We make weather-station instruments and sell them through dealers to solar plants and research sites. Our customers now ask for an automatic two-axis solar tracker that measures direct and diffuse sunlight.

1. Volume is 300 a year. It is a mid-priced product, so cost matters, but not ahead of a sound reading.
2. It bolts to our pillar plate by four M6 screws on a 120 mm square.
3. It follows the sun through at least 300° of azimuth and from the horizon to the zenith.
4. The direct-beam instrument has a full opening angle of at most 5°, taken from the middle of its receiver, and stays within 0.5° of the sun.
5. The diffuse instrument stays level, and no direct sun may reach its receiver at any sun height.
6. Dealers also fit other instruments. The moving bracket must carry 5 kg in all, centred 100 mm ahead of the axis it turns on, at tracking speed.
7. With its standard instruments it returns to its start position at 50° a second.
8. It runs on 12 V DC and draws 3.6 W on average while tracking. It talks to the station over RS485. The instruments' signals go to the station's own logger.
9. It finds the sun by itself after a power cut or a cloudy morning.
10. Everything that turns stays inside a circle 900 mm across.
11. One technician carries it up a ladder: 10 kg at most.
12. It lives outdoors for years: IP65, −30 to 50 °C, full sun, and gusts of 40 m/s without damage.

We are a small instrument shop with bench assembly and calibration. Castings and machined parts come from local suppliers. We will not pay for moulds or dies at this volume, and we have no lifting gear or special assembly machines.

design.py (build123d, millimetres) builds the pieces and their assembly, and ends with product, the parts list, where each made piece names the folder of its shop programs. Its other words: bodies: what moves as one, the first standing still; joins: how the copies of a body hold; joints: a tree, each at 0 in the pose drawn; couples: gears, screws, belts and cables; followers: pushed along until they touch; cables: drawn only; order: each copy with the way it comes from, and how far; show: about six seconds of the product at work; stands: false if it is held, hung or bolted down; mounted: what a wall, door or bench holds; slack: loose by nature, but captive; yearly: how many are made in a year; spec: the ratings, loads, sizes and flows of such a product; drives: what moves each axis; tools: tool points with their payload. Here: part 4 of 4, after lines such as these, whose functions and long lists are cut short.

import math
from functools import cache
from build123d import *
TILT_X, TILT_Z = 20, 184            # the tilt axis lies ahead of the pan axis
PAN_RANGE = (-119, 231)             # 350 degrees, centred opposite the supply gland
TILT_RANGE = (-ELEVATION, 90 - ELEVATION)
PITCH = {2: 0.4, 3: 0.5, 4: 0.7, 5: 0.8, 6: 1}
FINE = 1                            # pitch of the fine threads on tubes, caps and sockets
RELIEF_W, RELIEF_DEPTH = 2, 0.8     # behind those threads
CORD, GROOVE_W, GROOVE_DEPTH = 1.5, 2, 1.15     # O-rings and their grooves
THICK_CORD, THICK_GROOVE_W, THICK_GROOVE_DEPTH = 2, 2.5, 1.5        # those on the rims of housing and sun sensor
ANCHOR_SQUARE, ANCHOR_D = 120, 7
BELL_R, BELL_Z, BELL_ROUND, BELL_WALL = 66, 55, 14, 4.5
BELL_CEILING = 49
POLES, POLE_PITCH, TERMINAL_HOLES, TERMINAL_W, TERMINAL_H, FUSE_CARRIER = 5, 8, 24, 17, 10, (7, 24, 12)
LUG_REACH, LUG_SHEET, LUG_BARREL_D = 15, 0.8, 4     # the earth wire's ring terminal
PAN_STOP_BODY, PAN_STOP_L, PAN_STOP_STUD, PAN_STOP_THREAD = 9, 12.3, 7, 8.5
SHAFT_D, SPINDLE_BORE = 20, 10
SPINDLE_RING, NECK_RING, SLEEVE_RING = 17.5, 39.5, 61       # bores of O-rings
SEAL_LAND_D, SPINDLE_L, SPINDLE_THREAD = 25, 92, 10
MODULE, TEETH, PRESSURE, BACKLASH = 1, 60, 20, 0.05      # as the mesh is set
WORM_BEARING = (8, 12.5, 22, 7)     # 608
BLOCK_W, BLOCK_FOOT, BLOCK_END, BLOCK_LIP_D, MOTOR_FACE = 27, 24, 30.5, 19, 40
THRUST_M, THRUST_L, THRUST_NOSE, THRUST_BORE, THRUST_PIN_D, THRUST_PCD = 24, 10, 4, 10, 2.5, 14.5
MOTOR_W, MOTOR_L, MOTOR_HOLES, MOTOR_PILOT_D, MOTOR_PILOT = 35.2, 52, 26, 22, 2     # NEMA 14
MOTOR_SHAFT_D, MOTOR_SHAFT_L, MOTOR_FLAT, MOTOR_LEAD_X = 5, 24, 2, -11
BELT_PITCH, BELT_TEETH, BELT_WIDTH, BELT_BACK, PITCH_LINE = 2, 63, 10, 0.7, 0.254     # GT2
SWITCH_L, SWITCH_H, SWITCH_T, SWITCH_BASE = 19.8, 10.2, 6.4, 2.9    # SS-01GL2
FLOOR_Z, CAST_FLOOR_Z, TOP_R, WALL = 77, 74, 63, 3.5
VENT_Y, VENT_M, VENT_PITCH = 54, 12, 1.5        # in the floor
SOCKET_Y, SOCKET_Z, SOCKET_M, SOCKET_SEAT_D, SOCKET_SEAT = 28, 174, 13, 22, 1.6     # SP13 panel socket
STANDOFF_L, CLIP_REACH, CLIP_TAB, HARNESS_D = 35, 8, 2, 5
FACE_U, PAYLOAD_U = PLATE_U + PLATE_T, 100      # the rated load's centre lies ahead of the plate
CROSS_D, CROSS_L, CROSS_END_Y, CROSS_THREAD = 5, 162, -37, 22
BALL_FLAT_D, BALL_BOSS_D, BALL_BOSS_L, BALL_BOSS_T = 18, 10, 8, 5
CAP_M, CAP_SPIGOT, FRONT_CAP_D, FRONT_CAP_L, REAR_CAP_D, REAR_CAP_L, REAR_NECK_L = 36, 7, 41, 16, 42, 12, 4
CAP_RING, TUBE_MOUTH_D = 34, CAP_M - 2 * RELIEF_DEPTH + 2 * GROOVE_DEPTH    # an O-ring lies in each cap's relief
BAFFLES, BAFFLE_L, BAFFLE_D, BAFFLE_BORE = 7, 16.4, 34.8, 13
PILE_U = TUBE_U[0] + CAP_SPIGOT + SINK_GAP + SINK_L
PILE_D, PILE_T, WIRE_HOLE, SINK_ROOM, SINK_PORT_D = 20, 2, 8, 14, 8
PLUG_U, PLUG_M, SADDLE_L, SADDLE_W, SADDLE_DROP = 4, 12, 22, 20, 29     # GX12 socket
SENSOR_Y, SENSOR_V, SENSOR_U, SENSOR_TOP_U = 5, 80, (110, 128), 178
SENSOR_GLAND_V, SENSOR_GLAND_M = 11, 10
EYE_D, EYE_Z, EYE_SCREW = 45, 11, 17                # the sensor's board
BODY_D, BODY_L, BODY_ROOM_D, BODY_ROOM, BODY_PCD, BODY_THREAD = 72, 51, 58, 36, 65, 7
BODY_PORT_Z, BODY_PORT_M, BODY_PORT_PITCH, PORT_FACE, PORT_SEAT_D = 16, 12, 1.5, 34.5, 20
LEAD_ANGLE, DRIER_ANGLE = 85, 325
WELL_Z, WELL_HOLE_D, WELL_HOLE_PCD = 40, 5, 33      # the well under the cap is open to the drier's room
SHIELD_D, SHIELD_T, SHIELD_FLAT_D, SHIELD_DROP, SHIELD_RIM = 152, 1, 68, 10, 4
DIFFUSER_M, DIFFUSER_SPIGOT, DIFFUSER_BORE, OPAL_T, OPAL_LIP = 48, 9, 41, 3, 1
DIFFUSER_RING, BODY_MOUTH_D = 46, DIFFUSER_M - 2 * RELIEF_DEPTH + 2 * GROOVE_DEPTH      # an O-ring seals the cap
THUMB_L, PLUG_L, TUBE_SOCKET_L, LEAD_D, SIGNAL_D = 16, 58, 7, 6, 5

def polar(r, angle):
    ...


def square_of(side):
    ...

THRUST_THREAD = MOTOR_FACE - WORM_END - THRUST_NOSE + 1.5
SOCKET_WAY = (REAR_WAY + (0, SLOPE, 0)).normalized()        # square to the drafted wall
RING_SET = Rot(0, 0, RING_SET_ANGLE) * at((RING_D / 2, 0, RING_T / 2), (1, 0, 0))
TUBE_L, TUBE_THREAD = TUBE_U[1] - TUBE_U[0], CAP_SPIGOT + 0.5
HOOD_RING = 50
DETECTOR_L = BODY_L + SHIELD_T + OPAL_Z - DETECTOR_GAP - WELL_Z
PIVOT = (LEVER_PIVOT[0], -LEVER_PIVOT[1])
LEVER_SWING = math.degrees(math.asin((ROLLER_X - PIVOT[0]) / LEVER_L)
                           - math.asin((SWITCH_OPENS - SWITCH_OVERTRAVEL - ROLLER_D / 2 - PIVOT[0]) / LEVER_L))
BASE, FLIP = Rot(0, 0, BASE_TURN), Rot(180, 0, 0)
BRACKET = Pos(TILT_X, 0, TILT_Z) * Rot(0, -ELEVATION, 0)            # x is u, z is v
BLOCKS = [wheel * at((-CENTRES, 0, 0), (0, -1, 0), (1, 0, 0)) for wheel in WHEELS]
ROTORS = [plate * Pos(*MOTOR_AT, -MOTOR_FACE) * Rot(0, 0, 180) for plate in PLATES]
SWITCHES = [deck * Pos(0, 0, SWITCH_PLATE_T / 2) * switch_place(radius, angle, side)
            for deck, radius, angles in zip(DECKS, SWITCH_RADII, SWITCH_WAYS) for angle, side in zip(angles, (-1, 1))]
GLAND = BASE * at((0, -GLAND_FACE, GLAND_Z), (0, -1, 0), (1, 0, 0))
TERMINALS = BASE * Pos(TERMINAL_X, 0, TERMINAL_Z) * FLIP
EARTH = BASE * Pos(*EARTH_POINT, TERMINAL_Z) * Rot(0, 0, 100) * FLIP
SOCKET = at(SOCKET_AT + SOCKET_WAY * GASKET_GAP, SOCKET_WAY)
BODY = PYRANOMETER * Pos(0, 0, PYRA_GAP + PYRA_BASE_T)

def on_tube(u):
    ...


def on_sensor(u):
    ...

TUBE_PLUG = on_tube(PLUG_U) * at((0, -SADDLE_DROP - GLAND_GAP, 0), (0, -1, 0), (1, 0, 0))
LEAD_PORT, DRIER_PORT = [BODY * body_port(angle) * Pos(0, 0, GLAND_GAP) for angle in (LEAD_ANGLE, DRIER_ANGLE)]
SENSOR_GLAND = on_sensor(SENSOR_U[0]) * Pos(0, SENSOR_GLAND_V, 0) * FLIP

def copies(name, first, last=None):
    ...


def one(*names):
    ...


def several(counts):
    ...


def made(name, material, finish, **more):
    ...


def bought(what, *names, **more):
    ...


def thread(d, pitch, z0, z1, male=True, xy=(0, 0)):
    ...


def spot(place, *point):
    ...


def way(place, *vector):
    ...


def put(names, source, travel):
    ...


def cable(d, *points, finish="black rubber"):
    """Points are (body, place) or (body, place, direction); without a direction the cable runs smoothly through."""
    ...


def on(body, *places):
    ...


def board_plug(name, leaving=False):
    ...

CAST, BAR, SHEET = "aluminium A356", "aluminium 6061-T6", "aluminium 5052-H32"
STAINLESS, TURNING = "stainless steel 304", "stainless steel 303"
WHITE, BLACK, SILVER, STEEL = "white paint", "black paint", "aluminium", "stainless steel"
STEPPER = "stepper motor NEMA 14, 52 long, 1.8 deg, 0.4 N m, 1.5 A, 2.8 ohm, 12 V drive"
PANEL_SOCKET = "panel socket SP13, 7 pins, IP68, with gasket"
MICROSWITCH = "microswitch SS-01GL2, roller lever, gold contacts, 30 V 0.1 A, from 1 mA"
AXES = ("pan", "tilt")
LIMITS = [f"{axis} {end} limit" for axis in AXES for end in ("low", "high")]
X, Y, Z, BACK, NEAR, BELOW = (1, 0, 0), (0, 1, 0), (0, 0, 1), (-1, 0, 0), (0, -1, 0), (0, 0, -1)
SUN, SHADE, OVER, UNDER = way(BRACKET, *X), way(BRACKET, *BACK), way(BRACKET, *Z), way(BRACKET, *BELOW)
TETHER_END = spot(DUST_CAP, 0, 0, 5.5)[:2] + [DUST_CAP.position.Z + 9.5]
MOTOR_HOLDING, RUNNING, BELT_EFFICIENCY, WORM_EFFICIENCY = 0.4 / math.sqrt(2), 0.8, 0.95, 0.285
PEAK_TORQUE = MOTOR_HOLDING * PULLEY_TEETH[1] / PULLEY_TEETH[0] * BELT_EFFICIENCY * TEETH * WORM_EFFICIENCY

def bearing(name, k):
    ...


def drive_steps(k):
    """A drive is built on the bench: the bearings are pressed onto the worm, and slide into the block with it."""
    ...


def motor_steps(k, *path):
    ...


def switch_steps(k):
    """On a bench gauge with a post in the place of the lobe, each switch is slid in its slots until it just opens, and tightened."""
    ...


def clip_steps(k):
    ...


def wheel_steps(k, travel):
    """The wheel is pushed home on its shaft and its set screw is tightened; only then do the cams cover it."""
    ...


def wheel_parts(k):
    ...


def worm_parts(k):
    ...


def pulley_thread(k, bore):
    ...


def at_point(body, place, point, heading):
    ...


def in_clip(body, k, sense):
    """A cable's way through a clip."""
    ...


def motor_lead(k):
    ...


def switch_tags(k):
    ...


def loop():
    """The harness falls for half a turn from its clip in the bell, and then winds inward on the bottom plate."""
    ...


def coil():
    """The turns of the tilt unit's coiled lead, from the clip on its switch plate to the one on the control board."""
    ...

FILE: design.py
product = {
    "name": "Two-axis sun tracker with direct and diffuse radiometers",
    "yearly": 300,
    "pieces": {
        **made("Pedestal", CAST, WHITE),
        **made("Housing", CAST, WHITE),
        **made("Side cover", CAST, WHITE),
        **made("Shelf", CAST, WHITE),
        **made("Pan spindle", TURNING, STEEL, threads=[thread(SHAFT_D, FINE, SPINDLE_L - SPINDLE_THREAD, SPINDLE_L)]),
        **made("Tilt shaft", TURNING, STEEL),
        **made("Bearing sleeve", BAR, SILVER),
        **made("Seal carrier", BAR, SILVER),
        **made("Inner spacer", BAR, SILVER),
        **made("Outer spacer", BAR, SILVER),
        **made("Worm wheel", "phosphor bronze", "bronze"),
        **made("Worm", "steel C45", "steel"),
        **made("Worm block", BAR, SILVER, threads=[thread(THRUST_M, FINE, MOTOR_FACE - THRUST_THREAD, MOTOR_FACE, False)]),
        **made("Thrust ring", BAR, SILVER, threads=[thread(THRUST_M, FINE, THRUST_NOSE, THRUST_L)]),
        **made("Motor plate", SHEET, SILVER),
        **made("Switch plate", SHEET, SILVER),
        **made("Switch bracket", SHEET, SILVER),
        **made("Pan stop", TURNING, STEEL, threads=[thread(5, PITCH[5], -PAN_STOP_STUD, -1.5)]),
        **made("Trip cam", BAR, SILVER),
        **made("Drive mount", STAINLESS, STEEL),
        **made("Bezel gasket", "rubber EPDM", "black rubber"),
        **made("Gland washer", "rubber EPDM", "black rubber"),
        **made("Bottom plate", SHEET, SILVER),
        **made("Bottom gasket", "rubber EPDM", "black rubber"),
        **made("Holding spring", STAINLESS, STEEL),
        **made("Control board", "FR4", "green plastic"),
        **made("Sensor board", "FR4", "green plastic"),
        **made("Cheek", BAR, WHITE),
        **made("Slotted cheek", BAR, WHITE),
        **made("Stop ring", BAR, BLACK),
        **made("Bracket plate", BAR, WHITE),
        **made("Rod block", BAR, WHITE),
        **made("Arm rod", BAR, BLACK),
        **made("Cross rod", "stainless spring steel 301", BLACK,
               threads=[thread(CROSS_D, PITCH[5], CROSS_L - CROSS_THREAD, CROSS_L)]),
        **made("Ball boss", BAR, BLACK, threads=[thread(CROSS_D, PITCH[5], -BALL_BOSS_L, BALL_BOSS_T, False)]),
        **made("Inner ball half", "aluminium 3003-H14", BLACK),
        **made("Outer ball half", "aluminium 3003-H14", BLACK),
        **made("Cradle plate", BAR, SILVER),
        **made("Cradle ring", BAR, SILVER),
        **made("Plug saddle", BAR, SILVER),
        **made("Bezel", BAR, SILVER),
        **made("Tube", BAR, SILVER,
               threads=[thread(CAP_M, FINE, RELIEF_W, TUBE_THREAD, False),
                        thread(CAP_M, FINE, TUBE_L - TUBE_THREAD, TUBE_L - RELIEF_W, False)]),
        **made("Front cap", BAR, SILVER, threads=[thread(CAP_M, FINE, -CAP_SPIGOT, -RELIEF_W)]),
        **made("Rear cap", BAR, SILVER, threads=[thread(CAP_M, FINE, -CAP_SPIGOT, -RELIEF_W)]),
        **made("Baffle", BAR, BLACK),
        **made("Heat sink", BAR, BLACK),
        **made("Port bush", "acetal (POM)", "black plastic"),
        **made("Sensor foot", SHEET, BLACK),
        **made("Sensor base", "PA12", BLACK),
        **made("Sensor mask", "PA12", BLACK),
        **made("Sensor hood", "PC", "black plastic"),
        **made("Ledge", SHEET, WHITE),
        **made("Side plate", STAINLESS, STEEL),
        **made("Seat disc", STAINLESS, STEEL),
        **made("Post", TURNING, STEEL),
        **made("Pyranometer base", BAR, WHITE),
        **made("Shield", "aluminium 3003-H14", WHITE),
        **made("Pyranometer body", BAR, WHITE,
               threads=[thread(DIFFUSER_M, FINE, BODY_L - DIFFUSER_SPIGOT, BODY_L - RELIEF_W, False)]),
        **made("Detector post", BAR, SILVER),
        **made("Diffuser cap", BAR, WHITE, threads=[thread(DIFFUSER_M, FINE, -DIFFUSER_SPIGOT, -RELIEF_W - SHIELD_T)]),
        **bought("BEARING 6004", "Pan bearing inner", "Pan bearing outer"),
        **bought("BEARING 6804", "Tilt bearing inner", "Tilt bearing outer"),
        **bought("BEARING 608", "Worm bearing inner", "Worm bearing outer"),
        **bought("radial shaft seal 25x35x5 NBR, double lip", "Pan seal", material="rubber NBR", finish="black rubber", grams=5),
        **bought("radial shaft seal 20x32x5 NBR, double lip", "Tilt seal", material="rubber NBR", finish="black rubber", grams=4),
        **bought("O-ring 160 x 2, EPDM 70, laid into the rim's groove", "Cover gasket", material="rubber EPDM",
                 finish="black rubber", grams=1.9),
        **bought(f"ORING {HOOD_RING}x{THICK_CORD}", "Hood seal", material="silicone"),       # 40 Shore A: 90 N squeeze it
        **bought(f"ORING {DIFFUSER_RING}x{CORD}", "Diffuser ring", material="rubber EPDM"),
        **bought(f"ORING {CAP_RING}x{CORD}", "Cap ring", material="rubber EPDM"),
        **bought(f"ORING {SPINDLE_RING}x{CORD}", "Spindle ring", material="rubber NBR"),
        **bought(f"ORING {NECK_RING}x{CORD}", "Neck ring", material="rubber NBR"),
        **bought(f"ORING {SLEEVE_RING}x{CORD}", "Sleeve ring", material="rubber NBR"),
        **bought("bonded seal M4, stainless ring with NBR lip, 4.9 x 8.6 x 1", "Sealing washer", material=STAINLESS, finish=STEEL,
                 grams=0.3),
        **bought("circlip DIN 471 20x1.2", "Circlip", material="stainless spring steel 301", finish=STEEL, grams=1.3,
                 flexible=True),
        **bought("snap ring for bores SB 32", "Snap ring", material="stainless spring steel 301", finish=STEEL, grams=2,
                 flexible=True),
        **bought("flat sealing washer M12, EPDM, 12 x 17 x 1.5", "Port washer", material="rubber EPDM", finish="black rubber",
                 grams=0.2),
        **bought("locknut KM4 M20x1", "Locknut", material="steel C45", finish="steel", grams=19,
                 threads=[thread(SHAFT_D, FINE, 0, 6, False)]),
        **bought("parallel key DIN 6885-3 6x4x20", "Key", material="steel C45", finish="steel", grams=3.5),
        **bought(STEPPER, "Motor", material="steel", finish="dark grey paint", grams=300,
                 threads=[thread(3, PITCH[3], 0, 5, False, xy) for xy in square_of(MOTOR_HOLES)]),
        **bought(STEPPER, "Motor shaft", material="steel", finish="steel", grams=10),
        **bought("timing pulley GT2, 16 teeth, bore 5, for a belt 10 wide", "Motor pulley", material=BAR, finish=SILVER, grams=4,
                 threads=pulley_thread(0, MOTOR_SHAFT_D)),
        **bought("timing pulley GT2, 36 teeth, bore 8, for a belt 10 wide", "Worm pulley", material=BAR, finish=SILVER, grams=16,
                 threads=pulley_thread(1, WORM_BEARING[0])),
        **bought(f"timing belt GT2, closed, {BELT_TEETH * BELT_PITCH} long, {BELT_WIDTH} wide", "Belt", material="rubber CR",
                 finish="black rubber", grams=1.7),
        **bought(MICROSWITCH, "Limit switch", material="PBT-GF30", finish="black plastic", grams=1.6),
        **bought(MICROSWITCH, "Switch lever", material="stainless spring steel 301", finish=STEEL, grams=0.3),
        **bought("fused terminal strip, 5 poles, 2.5 mm2, with a fuse 5 x 20, T 3.15 A", "Terminal strip", material="PA6",
                 finish="white plastic", grams=15),
        **bought("ring terminal M4, 1.5 mm2, tinned", "Earth terminal", material="copper", finish=SILVER, grams=0.7),
        **bought("cable clip, nylon, for 5 mm cable", "Cable clip", material="PA6", finish="white plastic", grams=0.5),
        **bought("snap bush, nylon, for a 10 mm hole", "Spindle bush", material="PA6", finish="black plastic", grams=0.4),
        **bought("hexagon standoff M3 x 35, male and female", "Standoff", material="brass C360", finish="chrome", grams=7.5,
                 threads=[thread(3, PITCH[3], 0, -8), thread(3, PITCH[3], STANDOFF_L - 8, STANDOFF_L, False)]),
        **bought("membrane vent M12x1.5, IP67", "Vent", material="PA6", finish="light grey plastic", grams=2,
                 threads=[thread(VENT_M, VENT_PITCH, 0, -7)]),
        **bought("crest-to-crest wave spring 28 x 34, 9 free, 20 N as fitted", "Wave spring",
                 material="stainless spring steel 301", finish=STEEL, grams=2.5),
        **bought("headed compression limiter M4, 6.5 x 4", "Lug sleeve", material=TURNING, finish=STEEL, grams=0.9),
        **bought("GLAND M16", "Supply gland", finish="light grey plastic"),
        **bought("GLAND M12", "Signal gland", finish="black plastic"),
        **bought("cable gland M10x1 with O-ring, nickel-plated brass", "Sensor gland", material="brass C360", finish="chrome",
                 grams=8, threads=[thread(SENSOR_GLAND_M, FINE, 0, -7.5)]),
        **bought("gland locknut M10x1, nickel-plated brass", "Gland nut", material="brass C360", finish="chrome", grams=1.4,
                 threads=[thread(SENSOR_GLAND_M, FINE, 0, 2.5, False)]),
        **bought(PANEL_SOCKET, "Sensor socket", material="PA6", finish="black plastic", grams=5,
                 threads=[thread(SOCKET_M, FINE, 0, -10), thread(15, FINE, 5, 12)]),
        **bought(PANEL_SOCKET, "Socket washer", material="silicone", finish="black rubber", grams=0.2),
        **bought("cable plug SP13, 7 pins, IP68", "Sensor plug", material="PA6", finish="black plastic", grams=9),
        **bought("cable plug SP13, 7 pins, IP68", "Coupling ring", material="PA6", finish="#1e86d8 plastic", grams=2,
                 threads=[thread(15, FINE, 5, 12, False)]),
        **bought("cable plug SP13, 7 pins, IP68", "Back nut", material="PA6", finish="#1e86d8 plastic", grams=2),
        **bought("dust cap SP13 on its tether", "Dust cap", material="PA6", finish="black plastic", grams=2),
        **bought("waterproof panel socket GX12, 2 pins, potted with leads, IP67", "Tube socket", material="zinc",
                 finish="chrome", grams=7, threads=[thread(PLUG_M, FINE, 0, -TUBE_SOCKET_L), thread(PLUG_M, FINE, 2.5, 8)]),
        **bought("waterproof cable plug GX12, 2 pins, with O-ring, potted onto its lead, IP67", "Tube plug", material="zinc",
                 finish="chrome", grams=11, threads=[thread(PLUG_M, FINE, 2.5, 8, False)]),
        **bought("thermopile detector 20 mm, black receiver of 5 mm, 10 uV per W/m2", "Beam thermopile", material=BAR,
                 finish=BLACK, grams=2),
        **bought("semiconductor thermopile 20 mm, black, 100 uV per W/m2", "Sky thermopile", material=BAR, finish=BLACK, grams=2),
        **bought("opal quartz diffuser 23 x 3", "Diffuser", material="glass", finish="white plastic", grams=2.7),
        **bought("quartz window 25 x 2", "Window", material="glass", finish="clear", grams=2.2),
        **bought("infrared-pass acrylic filter 42 x 2, from 750 nm", "Sensor window", material="acrylic", finish="black plastic",
                 grams=3.3),
        **bought("silica gel capsule 12 x 4, self-adhesive", "Sensor drier", material="PC", finish="orange plastic", grams=0.5),
        **bought("silica gel capsule 30 x 14", "Tube drier", material="PP", finish="orange plastic", grams=8),
        **bought("silica gel drying cartridge M12x1.5", "Drying cartridge", material="PC", finish="dark grey plastic", grams=6,
                 threads=[thread(BODY_PORT_M, BODY_PORT_PITCH, 0, -7)]),
        **bought("circular bubble level 14 x 6", "Bubble level", material="acrylic", finish="dark grey plastic", grams=1.2),
        **bought("knurled thumb screw DIN 464 M4x16", "Levelling screw", material=TURNING, finish=STEEL, grams=9,
                 threads=[thread(4, PITCH[4], 0, -THUMB_L)]),
        **bought("ISO2338 3x10", "Dowel", "Hub dowel"),
        **bought("ISO4762 M2x12", "Switch screw"),
        **bought("ISO4762 M3x16", "Hub screw"),
        **bought("ISO4762 M4x10", "Block screw", "Ledge screw", "Cradle screw"),
        **bought("ISO4762 M4x12", "Spindle screw", "Neck screw", "Sensor screw"),
        **bought("ISO4762 M4x16", "Side screw"),
        **bought("ISO4762 M4x25", "Drive screw"),
        **bought("ISO4762 M5x8", "Stop screw", finish="blackened steel"),
        **bought("ISO4762 M5x12", "Small shelf screw"),
        **bought("ISO4762 M5x16", "Clamp screw", "Plate screw"),
        **bought("ISO4762 M5x25", "Rod block screw", "Holding screw"),
        **bought("ISO4762 M6x14", "Large shelf screw"),
        **bought("ISO7045 M3x6", "Switch plate screw"),
        **bought("ISO7045 M3x8", "Board screw", "Clip screw", "Switch bracket screw"),
        **bought("ISO7045 M3x16", "Terminal screw"),
        **bought("ISO7045 M4x5", "Fixed foot"),
        **bought("ISO7045 M4x6", "Earth screw"),
        **bought("ISO7045 M4x8", "Mount screw"),
        **bought("ISO7045 M4x12", "Cover screw"),
        **bought("ISO7380 M3x6", "Motor screw"),
        **bought("ISO7380 M4x8", "Seat screw"),
        **bought("ISO4017 M4x8", "Lock screw"),
        **bought("TAPPING 2.2x9.5", "Mask screw", "Hood screw"),
        **bought("ISO10642 M2x8", "Bezel screw"),
        **bought("ISO10642 M3x8", "Bottom screw", "Corner screw"),
        **bought("ISO10642 M3x10", "Ring screw", "Body screw"),
        **bought("ISO10642 M3x12", "Carrier screw"),
        **bought("ISO10642 M5x16", "Rod screw"),
        **bought("ISO4026 M3x4", "Motor set screw", "Worm set screw", "Ring set screw"),
        **bought("ISO4026 M3x5", "Cam set screw"),
        **bought("ISO4026 M4x4", "Wheel set screw"),
        **bought("ISO4026 M4x5", "Aiming screw"),
        **bought("ISO4026 M4x16", "Jack screw"),
        **bought("ISO4032 M2", "Switch nut"),
        **bought("ISO4032 M3", "Clip nut"),
        **bought("ISO4032 M4", "Side nut"),
        **bought("ISO7040 M5", "Ball nut", "Holding nut"),
        **bought("ISO4032 M6", "Post nut"),
        **bought("thick washer DIN 7349 M4, 4.3 x 12 x 1.6", "Cradle washer", material=STAINLESS, finish=STEEL, grams=1.2),
        **bought("ISO7089 M2.5", "Hood washer"),
        **bought("ISO7089 M5", "Clamp washer", "Small shelf washer"),
        **bought("ISO7089 M6", "Large shelf washer"),
    },
    "bodies": {
        "base": [
            *one("Pedestal", "Gland washer", "Supply gland", "Pan spindle", "Inner spacer", "Locknut", "Bottom plate",
                 "Bottom gasket", "Spindle ring", "Neck ring", "Terminal strip", "Cable clip", "Clip screw", "Pan stop",
                 "Earth terminal", "Earth screw"),
            *several({"Bottom screw": 8, "Spindle screw": 4, "Pan bearing inner": 2, "Terminal screw": 2, "Spindle bush": 2}),
            *copies("Sealing washer", 7, 10), *wheel_parts(1)],
        "head": [
            *one("Housing", "Outer spacer", "Bearing sleeve", "Sleeve ring", "Seal carrier", "Pan seal", "Control board",
                 "Side cover", "Cover gasket", "Stop screw", "Drive mount", "Sensor socket", "Sensor plug", "Coupling ring",
                 "Back nut", "Ledge", "Side plate", "Seat disc", "Pyranometer base", "Fixed foot", "Bubble level",
                 "Pyranometer body", "Signal gland", "Drying cartridge", "Detector post", "Diffuser ring", "Shield", "Diffuser cap",
                 "Diffuser", "Sky thermopile", "Socket washer", "Switch bracket", "Switch plate", "Clip nut", "Vent"),
            *several({"Pan bearing outer": 2, "Neck screw": 4, "Carrier screw": 4, "Worm block": 2, "Jack screw": 2,
                      "Worm bearing outer": 4, "Thrust ring": 2, "Motor plate": 2, "Corner screw": 8, "Motor": 2, "Motor screw": 8,
                      "Belt": 2, "Limit switch": 4, "Switch screw": 8, "Switch nut": 8, "Switch bracket screw": 2,
                      "Switch plate screw": 2, "Sealing washer": 6, "Drive screw": 2, "Board screw": 2, "Standoff": 2, "Dowel": 2,
                      "Cover screw": 4, "Block screw": 2, "Mount screw": 3, "Tilt bearing outer": 2, "Tilt seal": 2,
                      "Ledge screw": 2, "Side screw": 3, "Side nut": 3, "Post": 2, "Post nut": 4, "Seat screw": 2,
                      "Levelling screw": 2, "Holding screw": 2, "Holding spring": 2, "Holding nut": 2, "Body screw": 3,
                      "Snap ring": 2}),
            "Neck ring-2", "Pan stop-2", *copies("Port washer", 2, 4), *copies("Cable clip", 2, 4), *copies("Clip screw", 2, 4)],
        "bracket": [
            *one("Tilt shaft", "Slotted cheek", "Cheek", "Stop ring", "Clamp washer", "Clamp screw", "Bracket plate", "Rod block",
                 "Cross rod", "Ball boss", "Ball nut", "Inner ball half", "Outer ball half", "Shelf", "Large shelf washer",
                 "Large shelf screw", "Small shelf washer", "Small shelf screw", "Cradle plate", "Tube", "Front cap", "Window",
                 "Bezel gasket", "Bezel", "Rear cap", "Tube drier", "Heat sink", "Beam thermopile", "Wave spring", "Port bush",
                 "Plug saddle", "Tube socket", "Tube plug", "Sensor foot", "Sensor base", "Sensor gland", "Gland nut",
                 "Sensor drier", "Sensor board", "Sensor mask", "Hood seal", "Sensor hood", "Sensor window", "Port washer"),
            *several({"Tilt bearing inner": 2, "Circlip": 4, "Hub screw": 6, "Plate screw": 4, "Rod block screw": 2, "Arm rod": 2,
                      "Rod screw": 2, "Lock screw": 2, "Cradle screw": 2, "Aiming screw": 2, "Cradle ring": 2, "Ring screw": 4,
                      "Ring set screw": 2, "Bezel screw": 4, "Baffle": BAFFLES, "Lug sleeve": 2, "Sensor screw": 2, "Mask screw": 2,
                      "Hood screw": 3, "Hood washer": 3, "Cradle washer": 2, "Hub dowel": 4, "Cap ring": 2}),
            *wheel_parts(2)],
        **{f"{axis} worm": worm_parts(k) for k, axis in enumerate(AXES, 1)},
        **{f"{axis} rotor": [f"Motor shaft-{k}", f"Motor pulley-{k}", f"Motor set screw-{k}"] for k, axis in enumerate(AXES, 1)},
        **{name: copies("Switch lever", k) for k, name in enumerate(LIMITS, 1)},
        "dust cap": one("Dust cap"),
    },
    "joins": [
        *[[f"Pan bearing outer-{k}", "Bearing sleeve-1", "press"] for k in (1, 2)],
        ["Tilt bearing inner-1", "Tilt shaft-1", "press"], ["Tilt bearing outer-2", "Housing-1", "press"],
        *[[f"Worm bearing inner-{k}", f"Worm-{(k + 1) // 2}", "press"] for k in (1, 2, 3, 4)],
        *[[dowel, "Tilt shaft-1", "press"] for dowel in copies("Hub dowel", 1, 4)],
        *[[f"Tilt seal-{k}", wall, "press"] for k, wall in enumerate(one("Side cover", "Housing"), 1)],
        ["Pan seal-1", "Seal carrier-1", "press"], *[[f"Spindle bush-{k}", "Pan spindle-1", "press"] for k in (1, 2)],
        *[[f"Dowel-{k}", "Housing-1", "press"] for k in (1, 2)],
        *[[f"Lug sleeve-{k}", "Sensor base-1", "glue"] for k in (1, 2)],
        *[[f"Circlip-{k}", "Tilt shaft-1", "snap"] for k in (1, 2, 3, 4)],
        ["Snap ring-1", "Side cover-1", "snap"], ["Snap ring-2", "Housing-1", "snap"],
        ["Plug saddle-1", "Tube-1", "glue"],
        ["Ball boss-1", "Inner ball half-1", "glue"], ["Outer ball half-1", "Inner ball half-1", "glue"],
        ["Beam thermopile-1", "Heat sink-1", "glue"], ["Sky thermopile-1", "Detector post-1", "glue"],
        ["Detector post-1", "Pyranometer body-1", "glue"],
        ["Sensor window-1", "Sensor hood-1", "glue"], ["Sensor drier-1", "Sensor base-1", "glue"],
        ["Bubble level-1", "Pyranometer base-1", "glue"], ["Diffuser-1", "Diffuser cap-1", "glue"],
        ["Pyranometer body-1", "Pyranometer base-1", "glue"],       # a sealant; three screws hold it
        # Threadlocker holds the locknut and the screws in metal, but for those that level or aim; it is not listed
    ],
    "joints": [
        {"name": "pan", "type": "hinge", "on": "base", "moves": "head", "at": [0, 0, FLOOR_Z], "axis": Z, "range": PAN_RANGE},
        {"name": "tilt", "type": "hinge", "on": "head", "moves": "bracket", "at": [TILT_X, 0, TILT_Z], "axis": NEAR,
         "range": TILT_RANGE},
        *[{"name": f"{axis} {part}", "type": "hinge", "on": "head", "moves": f"{axis} {part}", "at": spot(place, 0, 0, 0),
           "axis": way(place, *Z)} for part, places in (("worm", BLOCKS), ("rotor", ROTORS)) for axis, place in zip(AXES, places)],
        *[{"name": name, "type": "hinge", "on": "head", "moves": name, "at": spot(place, *PIVOT, SWITCH_T / 2),
           "axis": way(place, *Z), "range": [0, round(LEVER_SWING, 1)]} for name, place in zip(LIMITS, SWITCHES)],
        {"name": "dust cap", "type": "ball", "on": "head", "moves": "dust cap", "at": TETHER_END, "axis": Z, "slack": True},
    ],
    "couples": [
        *[{"follows": f"{axis} worm", "drive": axis, "ratio": TEETH, "between": [f"Worm-{k}", f"Worm wheel-{k}"]}
          for k, axis in enumerate(AXES, 1)],
        *[{"follows": f"{axis} rotor", "drive": f"{axis} worm", "between": [f"Motor pulley-{k}", f"Worm pulley-{k}"],
           "belt": f"Belt-{k}"} for k, axis in enumerate(AXES, 1)]],
    "followers": [{"joint": name, "between": [f"Switch lever-{k}", f"Trip cam-{k}"], "toward": -1}
                  for k, name in enumerate(LIMITS, 1)],
    # The worms' lead angle is 3.6 degrees: they hold the pose without a brake and without current.
    # Each block's bore and its wheel's teeth are packed for life with 6 g of PAO grease with PTFE, NLGI 2, -40 to 150 C.
    "drives": [{"joint": axis, "by": [f"Motor-{k}", f"Motor shaft-{k}"], "rated": round(RUNNING * PEAK_TORQUE, 1),
                "peak": round(PEAK_TORQUE, 1), "speed": 50, "brake": False} for k, axis in enumerate(AXES, 1)],
    "tools": [{"on": "Bracket plate-1", "at": spot(BRACKET, PAYLOAD_U, 0, 0), "payload_kg": 5}],

    # Rails: 12 V from the supply cable, fused at 3.15 A on the terminal strip and by a 2.5 A resettable fuse on the control
    # board; 3.3 V, 0.5 A, from that board's converter.
    # Pan and tilt motors: 1.5 A a phase in quarter steps, chopped from 12 V by drivers A1 and A2, four cores to J2 and J3.
    # The drivers sleep between corrections. Full torque is for tracking; full speed is for homing with the instruments alone.
    # Four normally closed limit switches: inputs of the controller, 2.2 mA each, three cores to J4 and J5.
    # Tilt motor and tilt switches share a coiled lead that stretches to 260 mm: it is plugged in with the cover drawn right out.
    # There is no stop button, brake or encoder.
    # Sun sensor and satellite receiver: 3.3 V, 50 mA, seven cores through the rear socket to J6.
    # Supply, RS485 and earth: five cores through the gland to the terminal strip. From there a torsion cable of 5 x 0.34 mm2, with
    # bare ends at this side, runs to J1 through the hollow spindle, which is bushed at both ends. Between a clip in the bell and
    # one on the head it is free for 1.08 m, most of that in a flat loop that winds and unwinds: 162 degrees a metre either way.
    # Earth goes to the pedestal by a ring terminal, and to the housing by a standoff of the board, whose surge clamps lead to it.
    # Both thermopiles are passive, 0 to 20 mV: their two-core leads go to the station's logger.
    "cables": [
        cable(LEAD_D, *on("base", (-88, -228, 3.1), (-72, -170, 3.1)), ("base", spot(GLAND, 0, -17, 62), way(GLAND, 0, 0.5, -1))),
        cable(LEAD_D + 1, ("base", spot(GLAND, 0, -17, 62), way(GLAND, 0, 0.5, -1)),
              ("base", spot(GLAND, 0, 0, 27), way(GLAND, *BELOW)), finish="yellow plastic"),
        cable(LEAD_D, ("base", spot(GLAND, 0, 0, 27), way(GLAND, *BELOW)), ("base", spot(GLAND, 0, 0, -15), way(GLAND, *BELOW))),
        cable(HARNESS_D, at_point("base", GLAND, (0, 0, -15), BELOW), at_point("base", BASE, (-19, -32, 29), (-1, 0, 0.2)),
              at_point("base", TERMINALS, (0, TERMINAL_W / 2, TERMINAL_H / 2), NEAR)),
        cable(2, at_point("base", EARTH, (LUG_REACH, 0, LUG_BARREL_D / 2), X),
              at_point("base", TERMINALS, (2 * POLE_PITCH, TERMINAL_W / 2, TERMINAL_H / 2), NEAR), finish="#9acd32 plastic"),
        cable(HARNESS_D, at_point("base", TERMINALS, (0, -TERMINAL_W / 2, TERMINAL_H / 2), NEAR),
              at_point("base", BASE, (-28, 36, 38), (1, 1.1, 0)), *in_clip("base", 1, 1), *loop(), ("base", (0, 0, BELL_CEILING), Z),
              ("base", (0, 0, BELL_Z + SPINDLE_L), Z), *in_clip("head", 2, 1)),
        cable(3.5, in_clip("head", 2, 1)[1], ("head", (0.5, 10, 181), Y), board_plug("supply")),
        cable(3, motor_lead(1), ("head", (67, -24, 156), (1, 0, 0.4)), ("head", (76, -13, 161), (0, 1, 0.2)),
              *on("head", (71, 2, 170), (57, 12, 181)), board_plug("pan motor")),
        cable(2.5, switch_tags(1), *on("head", (-46, 35, 144), (-45, 35, 155), (-38, 23, 162), (-37, 3, 161), (-26, -3, 156),
                                       (-17, 6, 152)), board_plug("pan limits")),
        cable(3, motor_lead(2), *on("head", (52, -57, 111), (68, -45, 124), (73, -36, 150), (73, -29, 180)),
              ("head", (66, -24.5, 198), (-0.5, 0, 1)), in_clip("head", 4, 1)[0]),
        cable(2.5, switch_tags(2), ("head", (76, -24, 177), Z), ("head", (66, -24.5, 198), (-0.5, 0, 1))),
        cable(HARNESS_D, *in_clip("head", 4, 1), *coil(), *in_clip("head", 3, 1)),
        cable(3, in_clip("head", 3, 1)[1], *on("head", (4, 1, 231), (6, 10, 234)), board_plug("tilt motor")),
        cable(3, in_clip("head", 3, 1)[1], *on("head", (7, 0, 233), (15, 8, 237)), board_plug("tilt limits")),
        cable(3, ("head", spot(SOCKET, 0, 0, -10), tuple(-SOCKET_WAY)),
              *on("head", (-29, 23, 167), (-29, 10, 162), (-33, -1, 165), (-32, -11, 175), (-28, -7, 186), (-25, 8, 188)),
              board_plug("sensor")),
        cable(LEAD_D, ("bracket", spot(SENSOR_GLAND, 0, 0, -7), SHADE), ("bracket", spot(SENSOR_GLAND, 0, 0, 17), SHADE),
              ("bracket", (26, 7, 291), (-1, 0.1, -0.4)), ("head", (-143, 33, 291), (-1, 0.15, -0.3)),
              *on("head", (-165, 35, 274), (-168, 34, 250), (-152, 31, 225)),
              ("head", spot(SOCKET, 0, 0, PLUG_L - 3), tuple(-SOCKET_WAY))),
        cable(3, ("bracket", spot(SENSOR_GLAND, 0, 0, -7), SUN),
              ("bracket", spot(on_sensor(SENSOR_U[0] + EYE_Z - 1.7), 0, 1, 0), UNDER)),
        cable(2, *on("head", spot(SOCKET, 0, 0, 2)[:1] + [SOCKET_Y - 11, SOCKET_Z + 1], (-57, 7, 166)),
              ("dust cap", TETHER_END, BELOW)),
        cable(2, ("bracket", spot(on_tube(PILE_U - PILE_T), 0, 0, 0), SHADE),
              ("bracket", spot(on_tube(PLUG_U + 7), 0, 0, 0), SHADE), ("bracket", spot(on_tube(PLUG_U), 0, -7, 0), UNDER),
              ("bracket", spot(TUBE_PLUG, 0, 0, -TUBE_SOCKET_L), UNDER)),
        cable(SIGNAL_D, ("bracket", spot(TUBE_PLUG, 0, 0, 28), UNDER),
              *on("bracket", *[spot(BRACKET, *p) for p in ((-8, 127, -3), (-28, 122, 8), (-46, 108, 28), (-56, 88, 29))]),
              *on("head", (-64, 66, 186), (-66, 48, 166), (-72, 13, 150), (-74, -24, 133), (-74, -52, 110), (-73, -76, 85),
                  (-75, -95, 58), (-76, -123, 32), (-76, -162, 6), (-84, -204, 2.6), (-97, -257, 2.6))),
        cable(2, at_point("head", BODY, (0, 0, WELL_Z + DETECTOR_L - PILE_T), BELOW),
              at_point("head", BODY, (0, 0, BODY_ROOM - 2), BELOW), at_point("head", LEAD_PORT, (0, 0, -8), Z)),
        cable(SIGNAL_D, ("head", spot(LEAD_PORT, 0, 0, -8), (*polar(1, LEAD_ANGLE), 0)),
              ("head", spot(LEAD_PORT, 0, 0, 24), (*polar(1, LEAD_ANGLE), 0)),
              *on("head", (8, -126, 192), (-26, -111, 204), (-55, -110, 204), (-72, -110, 184), (-76, -111, 152), (-66, -113, 98),
                  (-49, -129, 28), (-30, -174, 2.6), (-19, -203, 2.6), (-40, -184, 7.8), (-70, -156, 9), (-93, -160, 2.6),
                  (-98, -189, 8), (-83, -221, 9.5), (-63, -246, 2.6), (-88, -264, 2.6))),
    ],
    "order": [
        {"put": one("Housing")}, put(bearing("Tilt bearing", 2), Y, 25), put(copies("Snap ring", 2), Y, 15),
        put(one("Socket washer"), SOCKET_WAY, 10), put(one("Sensor socket"), SOCKET_WAY, 15),
        put(copies("Port washer", 4), BELOW, 10), put(one("Vent"), BELOW, 15), put(copies("Pan stop", 2), BELOW, 15),
        {"group": "pan switches", "steps": [{"put": one("Switch bracket")}, *switch_steps(1)]},
        put(["@pan switches"], NEAR, 125), put(copies("Switch bracket screw", 1, 2), NEAR, 125),
        # The pan axis is built on the bench, where press and spanner reach it, and goes in through the floor.
        {"group": "pan axis", "steps": [
            {"put": one("Bearing sleeve")}, put(bearing("Pan bearing", 2), BELOW, 45), put(one("Outer spacer"), BELOW, 35),
            put(one("Inner spacer"), BELOW, 35), put(bearing("Pan bearing", 1), BELOW, 20), put(one("Sleeve ring"), Z, 40),
            {"group": "neck seal",
             "steps": [{"put": one("Seal carrier")}, put(one("Pan seal"), BELOW, 10), put(copies("Neck ring", 2), Z, 10)]},
            put(["@neck seal"], BELOW, 15), put(copies("Carrier screw", 1, 4), BELOW, 20), put(one("Pan spindle"), BELOW, 105),
            put(one("Spindle ring"), BELOW, 10), put(one("Key"), BACK, 10), *wheel_steps(1, 45), put(one("Locknut"), Z, 15),
            put(one("Spindle bush"), Z, 10), put(copies("Spindle bush", 2), BELOW, 10)]},
        put(["@pan axis"], BELOW, 80), put(copies("Neck screw", 1, 4), BELOW, 30),
        {"group": "pan drive", "steps": [*drive_steps(1), *motor_steps(1, [0, -75, 0])]},
        {"put": ["@pan drive"], "path": [[7.5, 0, 0], [0, -140, 0]]},
        put(copies("Sealing washer", 1, 2), BELOW, 30), put(copies("Drive screw", 1, 2), BELOW, 30),
        put(one("Control board"), NEAR, 115), put(copies("Board screw", 1, 2), NEAR, 115), put(copies("Standoff", 1, 2), NEAR, 115),
        *clip_steps(2), *clip_steps(3),
        put(one("Ledge"), BELOW, 30), put(copies("Ledge screw", 1, 2), BELOW, 20),
        {"group": "foot", "steps": [{"put": one("Pedestal")}, put(one("Gland washer"), way(GLAND, *Z), 10),
                                    put(one("Supply gland"), way(GLAND, *Z), 15), put(one("Neck ring"), Z, 10),
                                    put(one("Pan stop"), Z, 15), put(one("Terminal strip"), BELOW, 50),
                                    put(copies("Terminal screw", 1, 2), BELOW, 50), put(one("Earth terminal"), BELOW, 50),
                                    put(one("Earth screw"), BELOW, 50)]},
        put(["@foot"], BELOW, 30), put(copies("Sealing washer", 7, 10), BELOW, 70), put(copies("Spindle screw", 1, 4), BELOW, 70),
        # With the head in the middle of its range, the harness is laid in its loop and clipped.
        *clip_steps(1),
        put(one("Bottom gasket"), BELOW, 10), put(one("Bottom plate"), BELOW, 10), put(copies("Bottom screw", 1, 8), BELOW, 15),
        # The pan cams are set now, through the open side. The head is run to each end, onto a feeler of 1.2 between the stops;
        # that end's cam is eased, turned by its key until the switch opens, and locked with threadlocker.
        put(copies("Dowel", 1, 2), NEAR, 15), put(one("Cover gasket"), NEAR, 10),
        {"group": "tilt unit", "steps": [
            {"put": one("Side cover")},
            {"group": "mounted drive", "steps": [*drive_steps(2), put(one("Drive mount"), NEAR, 10),
                                                 put(copies("Block screw", 1, 2), NEAR, 15)]},
            put(["@mounted drive"], Y, 30), put(copies("Mount screw", 1, 3), Y, 60),
            {"group": "shaft", "steps": [{"put": one("Tilt shaft")}, put(copies("Hub dowel", 1, 2), NEAR, 10),
                                         put(copies("Hub dowel", 3, 4), Y, 10), put(copies("Circlip", 3), NEAR, 40),
                                         put(copies("Key", 2), Z, 10), *wheel_steps(2, 150), put(copies("Circlip", 4), Y, 120),
                                         put(copies("Circlip", 2), NEAR, 30)]},
            {"put": ["@shaft"], "path": [[0, 0, 3], [0, 120, 0]]},
            put(bearing("Tilt bearing", 1), NEAR, 30), put(one("Snap ring"), NEAR, 25), put(one("Circlip"), NEAR, 20),
            # The mesh is set before the motor covers the jack screw; the tilt cams are set last, while the unit lies open.
            *motor_steps(2, [2.5, 0, 0], [0, 8, 0], [22, 0, 0], [0, 60, 0]),
            {"group": "tilt switches", "steps": [{"put": one("Switch plate")}, *switch_steps(2), *clip_steps(4),
                                                 put(one("Clip nut"), NEAR, 10)]},
            # The plate is swung in its screws' play until the switches just open on a gauge block laid on the cams' round.
            put(["@tilt switches"], X, 40), put(copies("Switch plate screw", 1, 2), Y, 15)]},
        put(["@tilt unit"], NEAR, 175), put(copies("Sealing washer", 3, 6), NEAR, 15), put(copies("Cover screw", 1, 4), NEAR, 20),
        put(one("Tilt seal"), NEAR, 20), put(copies("Tilt seal", 2), Y, 20), put(one("Stop screw"), NEAR, 15),
        {"group": "near cheek", "steps": [{"put": one("Slotted cheek")}, put(one("Stop ring"), Y, 12),
                                          put(one("Clamp washer"), NEAR, 10), put(one("Clamp screw"), NEAR, 20)]},
        put(["@near cheek"], NEAR, 15), put(one("Cheek"), Y, 15), put(copies("Hub screw", 1, 3), NEAR, 25),
        put(copies("Hub screw", 4, 6), Y, 25),
        put(one("Bracket plate"), SUN, 20), put(copies("Plate screw", 1, 4), SUN, 25),
        {"group": "arm", "steps": [{"put": one("Rod block")}, put(copies("Arm rod", 1, 2), SUN, 10),
                                   put(copies("Rod screw", 1, 2), SHADE, 20)]},
        put(["@arm"], SUN, 15), put(copies("Rod block screw", 1, 2), SUN, 30),
        {"group": "pyrheliometer", "steps": [
            {"put": one("Cradle plate")}, put(copies("Cradle ring", 1, 2), OVER, 10), put(copies("Ring screw", 1, 4), UNDER, 15),
            put(one("Tube"), SUN, 130), put(copies("Ring set screw", 1, 2), way(on_tube(0) * RING_SET, *Z), 10),
            # Each cap's O-ring is slipped over its thread into the relief, and enters the mouth behind the thread.
            {"group": "window cap", "steps": [{"put": one("Front cap")}, put(copies("Cap ring", 2), SHADE, 10)]},
            put(["@window cap"], SUN, 15), put(one("Window"), SUN, 10),
            put(one("Bezel gasket"), SUN, 10), put(one("Bezel"), SUN, 10), put(copies("Bezel screw", 1, 4), SUN, 15),
            put(one("Plug saddle"), UNDER, 10), put(one("Wave spring"), SHADE, 160),
            *[put(copies("Baffle", k), SHADE, 155) for k in range(BAFFLES, 0, -1)],
            {"group": "detector", "steps": [{"put": one("Heat sink")}, put(one("Beam thermopile"), SUN, 10)]},
            put(["@detector"], SHADE, 40), put(one("Port bush"), UNDER, 20),
            # The socket's leads turn freely as it is screwed in; they are then soldered to the thermopile's through the open rear.
            put(one("Port washer"), UNDER, 10), put(one("Tube socket"), UNDER, 20),
            {"group": "drier cap",
             "steps": [{"put": one("Rear cap")}, put(one("Cap ring"), SUN, 10), put(one("Tube drier"), SUN, 20)]},
            put(["@drier cap"], SHADE, 15)]},
        {"group": "sun sensor", "steps": [
            {"put": one("Sensor base")}, put(copies("Lug sleeve", 1, 2), OVER, 30), put(one("Sensor gland"), SHADE, 30),
            put(one("Gland nut"), SUN, 20), put(one("Sensor drier"), SUN, 20),
            put(one("Sensor board"), SUN, 15), put(one("Sensor mask"), SUN, 15), put(copies("Mask screw", 1, 2), SUN, 20),
            put(one("Hood seal"), SUN, 10), put(one("Sensor hood"), SUN, 35), put(one("Sensor window"), SUN, 10),
            put(copies("Hood washer", 1, 3), SUN, 10), put(copies("Hood screw", 1, 3), SUN, 15)]},
        {"group": "instruments", "steps": [
            {"put": one("Shelf")}, put(["@pyrheliometer"], OVER, 30), put(copies("Cradle washer", 1, 2), UNDER, 15),
            put(copies("Cradle screw", 1, 2), UNDER, 15), put(copies("Aiming screw", 1, 2), UNDER, 15),
            put(one("Sensor foot"), OVER, 15), put(["@sun sensor"], OVER, 20), put(copies("Sensor screw", 1, 2), OVER, 50)]},
        put(["@instruments"], OVER, 60), put(one("Large shelf washer", "Small shelf washer"), SUN, 50),
        put(one("Large shelf screw", "Small shelf screw"), SUN, 50),
        put(one("Tube plug"), UNDER, 10), put(one("Sensor plug", "Coupling ring", "Back nut"), SOCKET_WAY, 15),
        put(one("Dust cap"), BACK, 15),
        {"group": "pyranometer", "steps": [
            {"put": one("Pyranometer base")}, put(one("Bubble level"), Z, 10), put(one("Fixed foot"), BELOW, 10),
            put(copies("Levelling screw", 1, 2), Z, 20),
            put(one("Pyranometer body"), Z, 10), put(copies("Body screw", 1, 3), BELOW, 15),
            put(copies("Port washer", 2), way(LEAD_PORT, *Z), 10), put(one("Signal gland"), way(LEAD_PORT, *Z), 15),
            put(copies("Port washer", 3), way(DRIER_PORT, *Z), 10), put(one("Drying cartridge"), way(DRIER_PORT, *Z), 35),
            put(one("Detector post"), Z, 25), put(one("Sky thermopile"), Z, 10)]},
        {"group": "stand", "steps": [
            {"put": one("Seat disc")}, put(copies("Post", 1, 2), BELOW, 10), put(copies("Seat screw", 1, 2), Z, 12),
            put(["@pyranometer"], Z, 10),
            put(copies("Holding screw", 1, 2), Z, 30), put(copies("Holding spring", 1, 2), BELOW, 25),
            put(copies("Holding nut", 1, 2), BELOW, 15), put(["Post nut-1", "Post nut-3"], BELOW, 25),
            {"group": "shield cap",
             "steps": [{"put": one("Diffuser cap")}, put(one("Shield"), BELOW, 15), put(one("Diffuser ring"), BELOW, 15)]},
            put(["@shield cap"], Z, 20), put(one("Diffuser"), Z, 10)]},
        put(one("Side plate"), NEAR, 60), put(copies("Side screw", 1, 3), BELOW, 20), put(copies("Side nut", 1, 3), Z, 12),
        put(["@stand"], Z, 20), put(["Post nut-2", "Post nut-4"], BELOW, 15),
        {"group": "ball", "steps": [
            {"put": one("Inner ball half")}, put(one("Ball boss"), NEAR, 60), put(one("Outer ball half"), NEAR, 15)]},
        put(one("Cross rod"), NEAR, 70), put(copies("Lock screw", 1, 2), SUN, 12), put(one("Ball nut"), NEAR, 25),
        put(["@ball"], NEAR, 20),
        # Last, with the tracker locked on the sun, the cradle is swung in its slot and raised on its aiming screws until the
        # sight's spot is centred, which shows 0.2 degrees; then its two screws are tightened.
    ],
    "show": [{"move": {"pan": 75, "tilt": -27}, "seconds": 1.5}, {"move": {"pan": -5, "tilt": 45}, "seconds": 1.6, "steady": True},
             {"move": {"pan": -85, "tilt": -27}, "seconds": 1.6, "steady": True}, {"move": {"pan": 0, "tilt": 0}, "seconds": 1.7}],
    "stands": False, "mounted": ["Pedestal-1"],
    "spec": {"grams": 7300, "volts": 12, "watts": 3.6, "ip": 65, "mates": [["Pedestal-1", f"holes {ANCHOR_SQUARE}"]]},
}
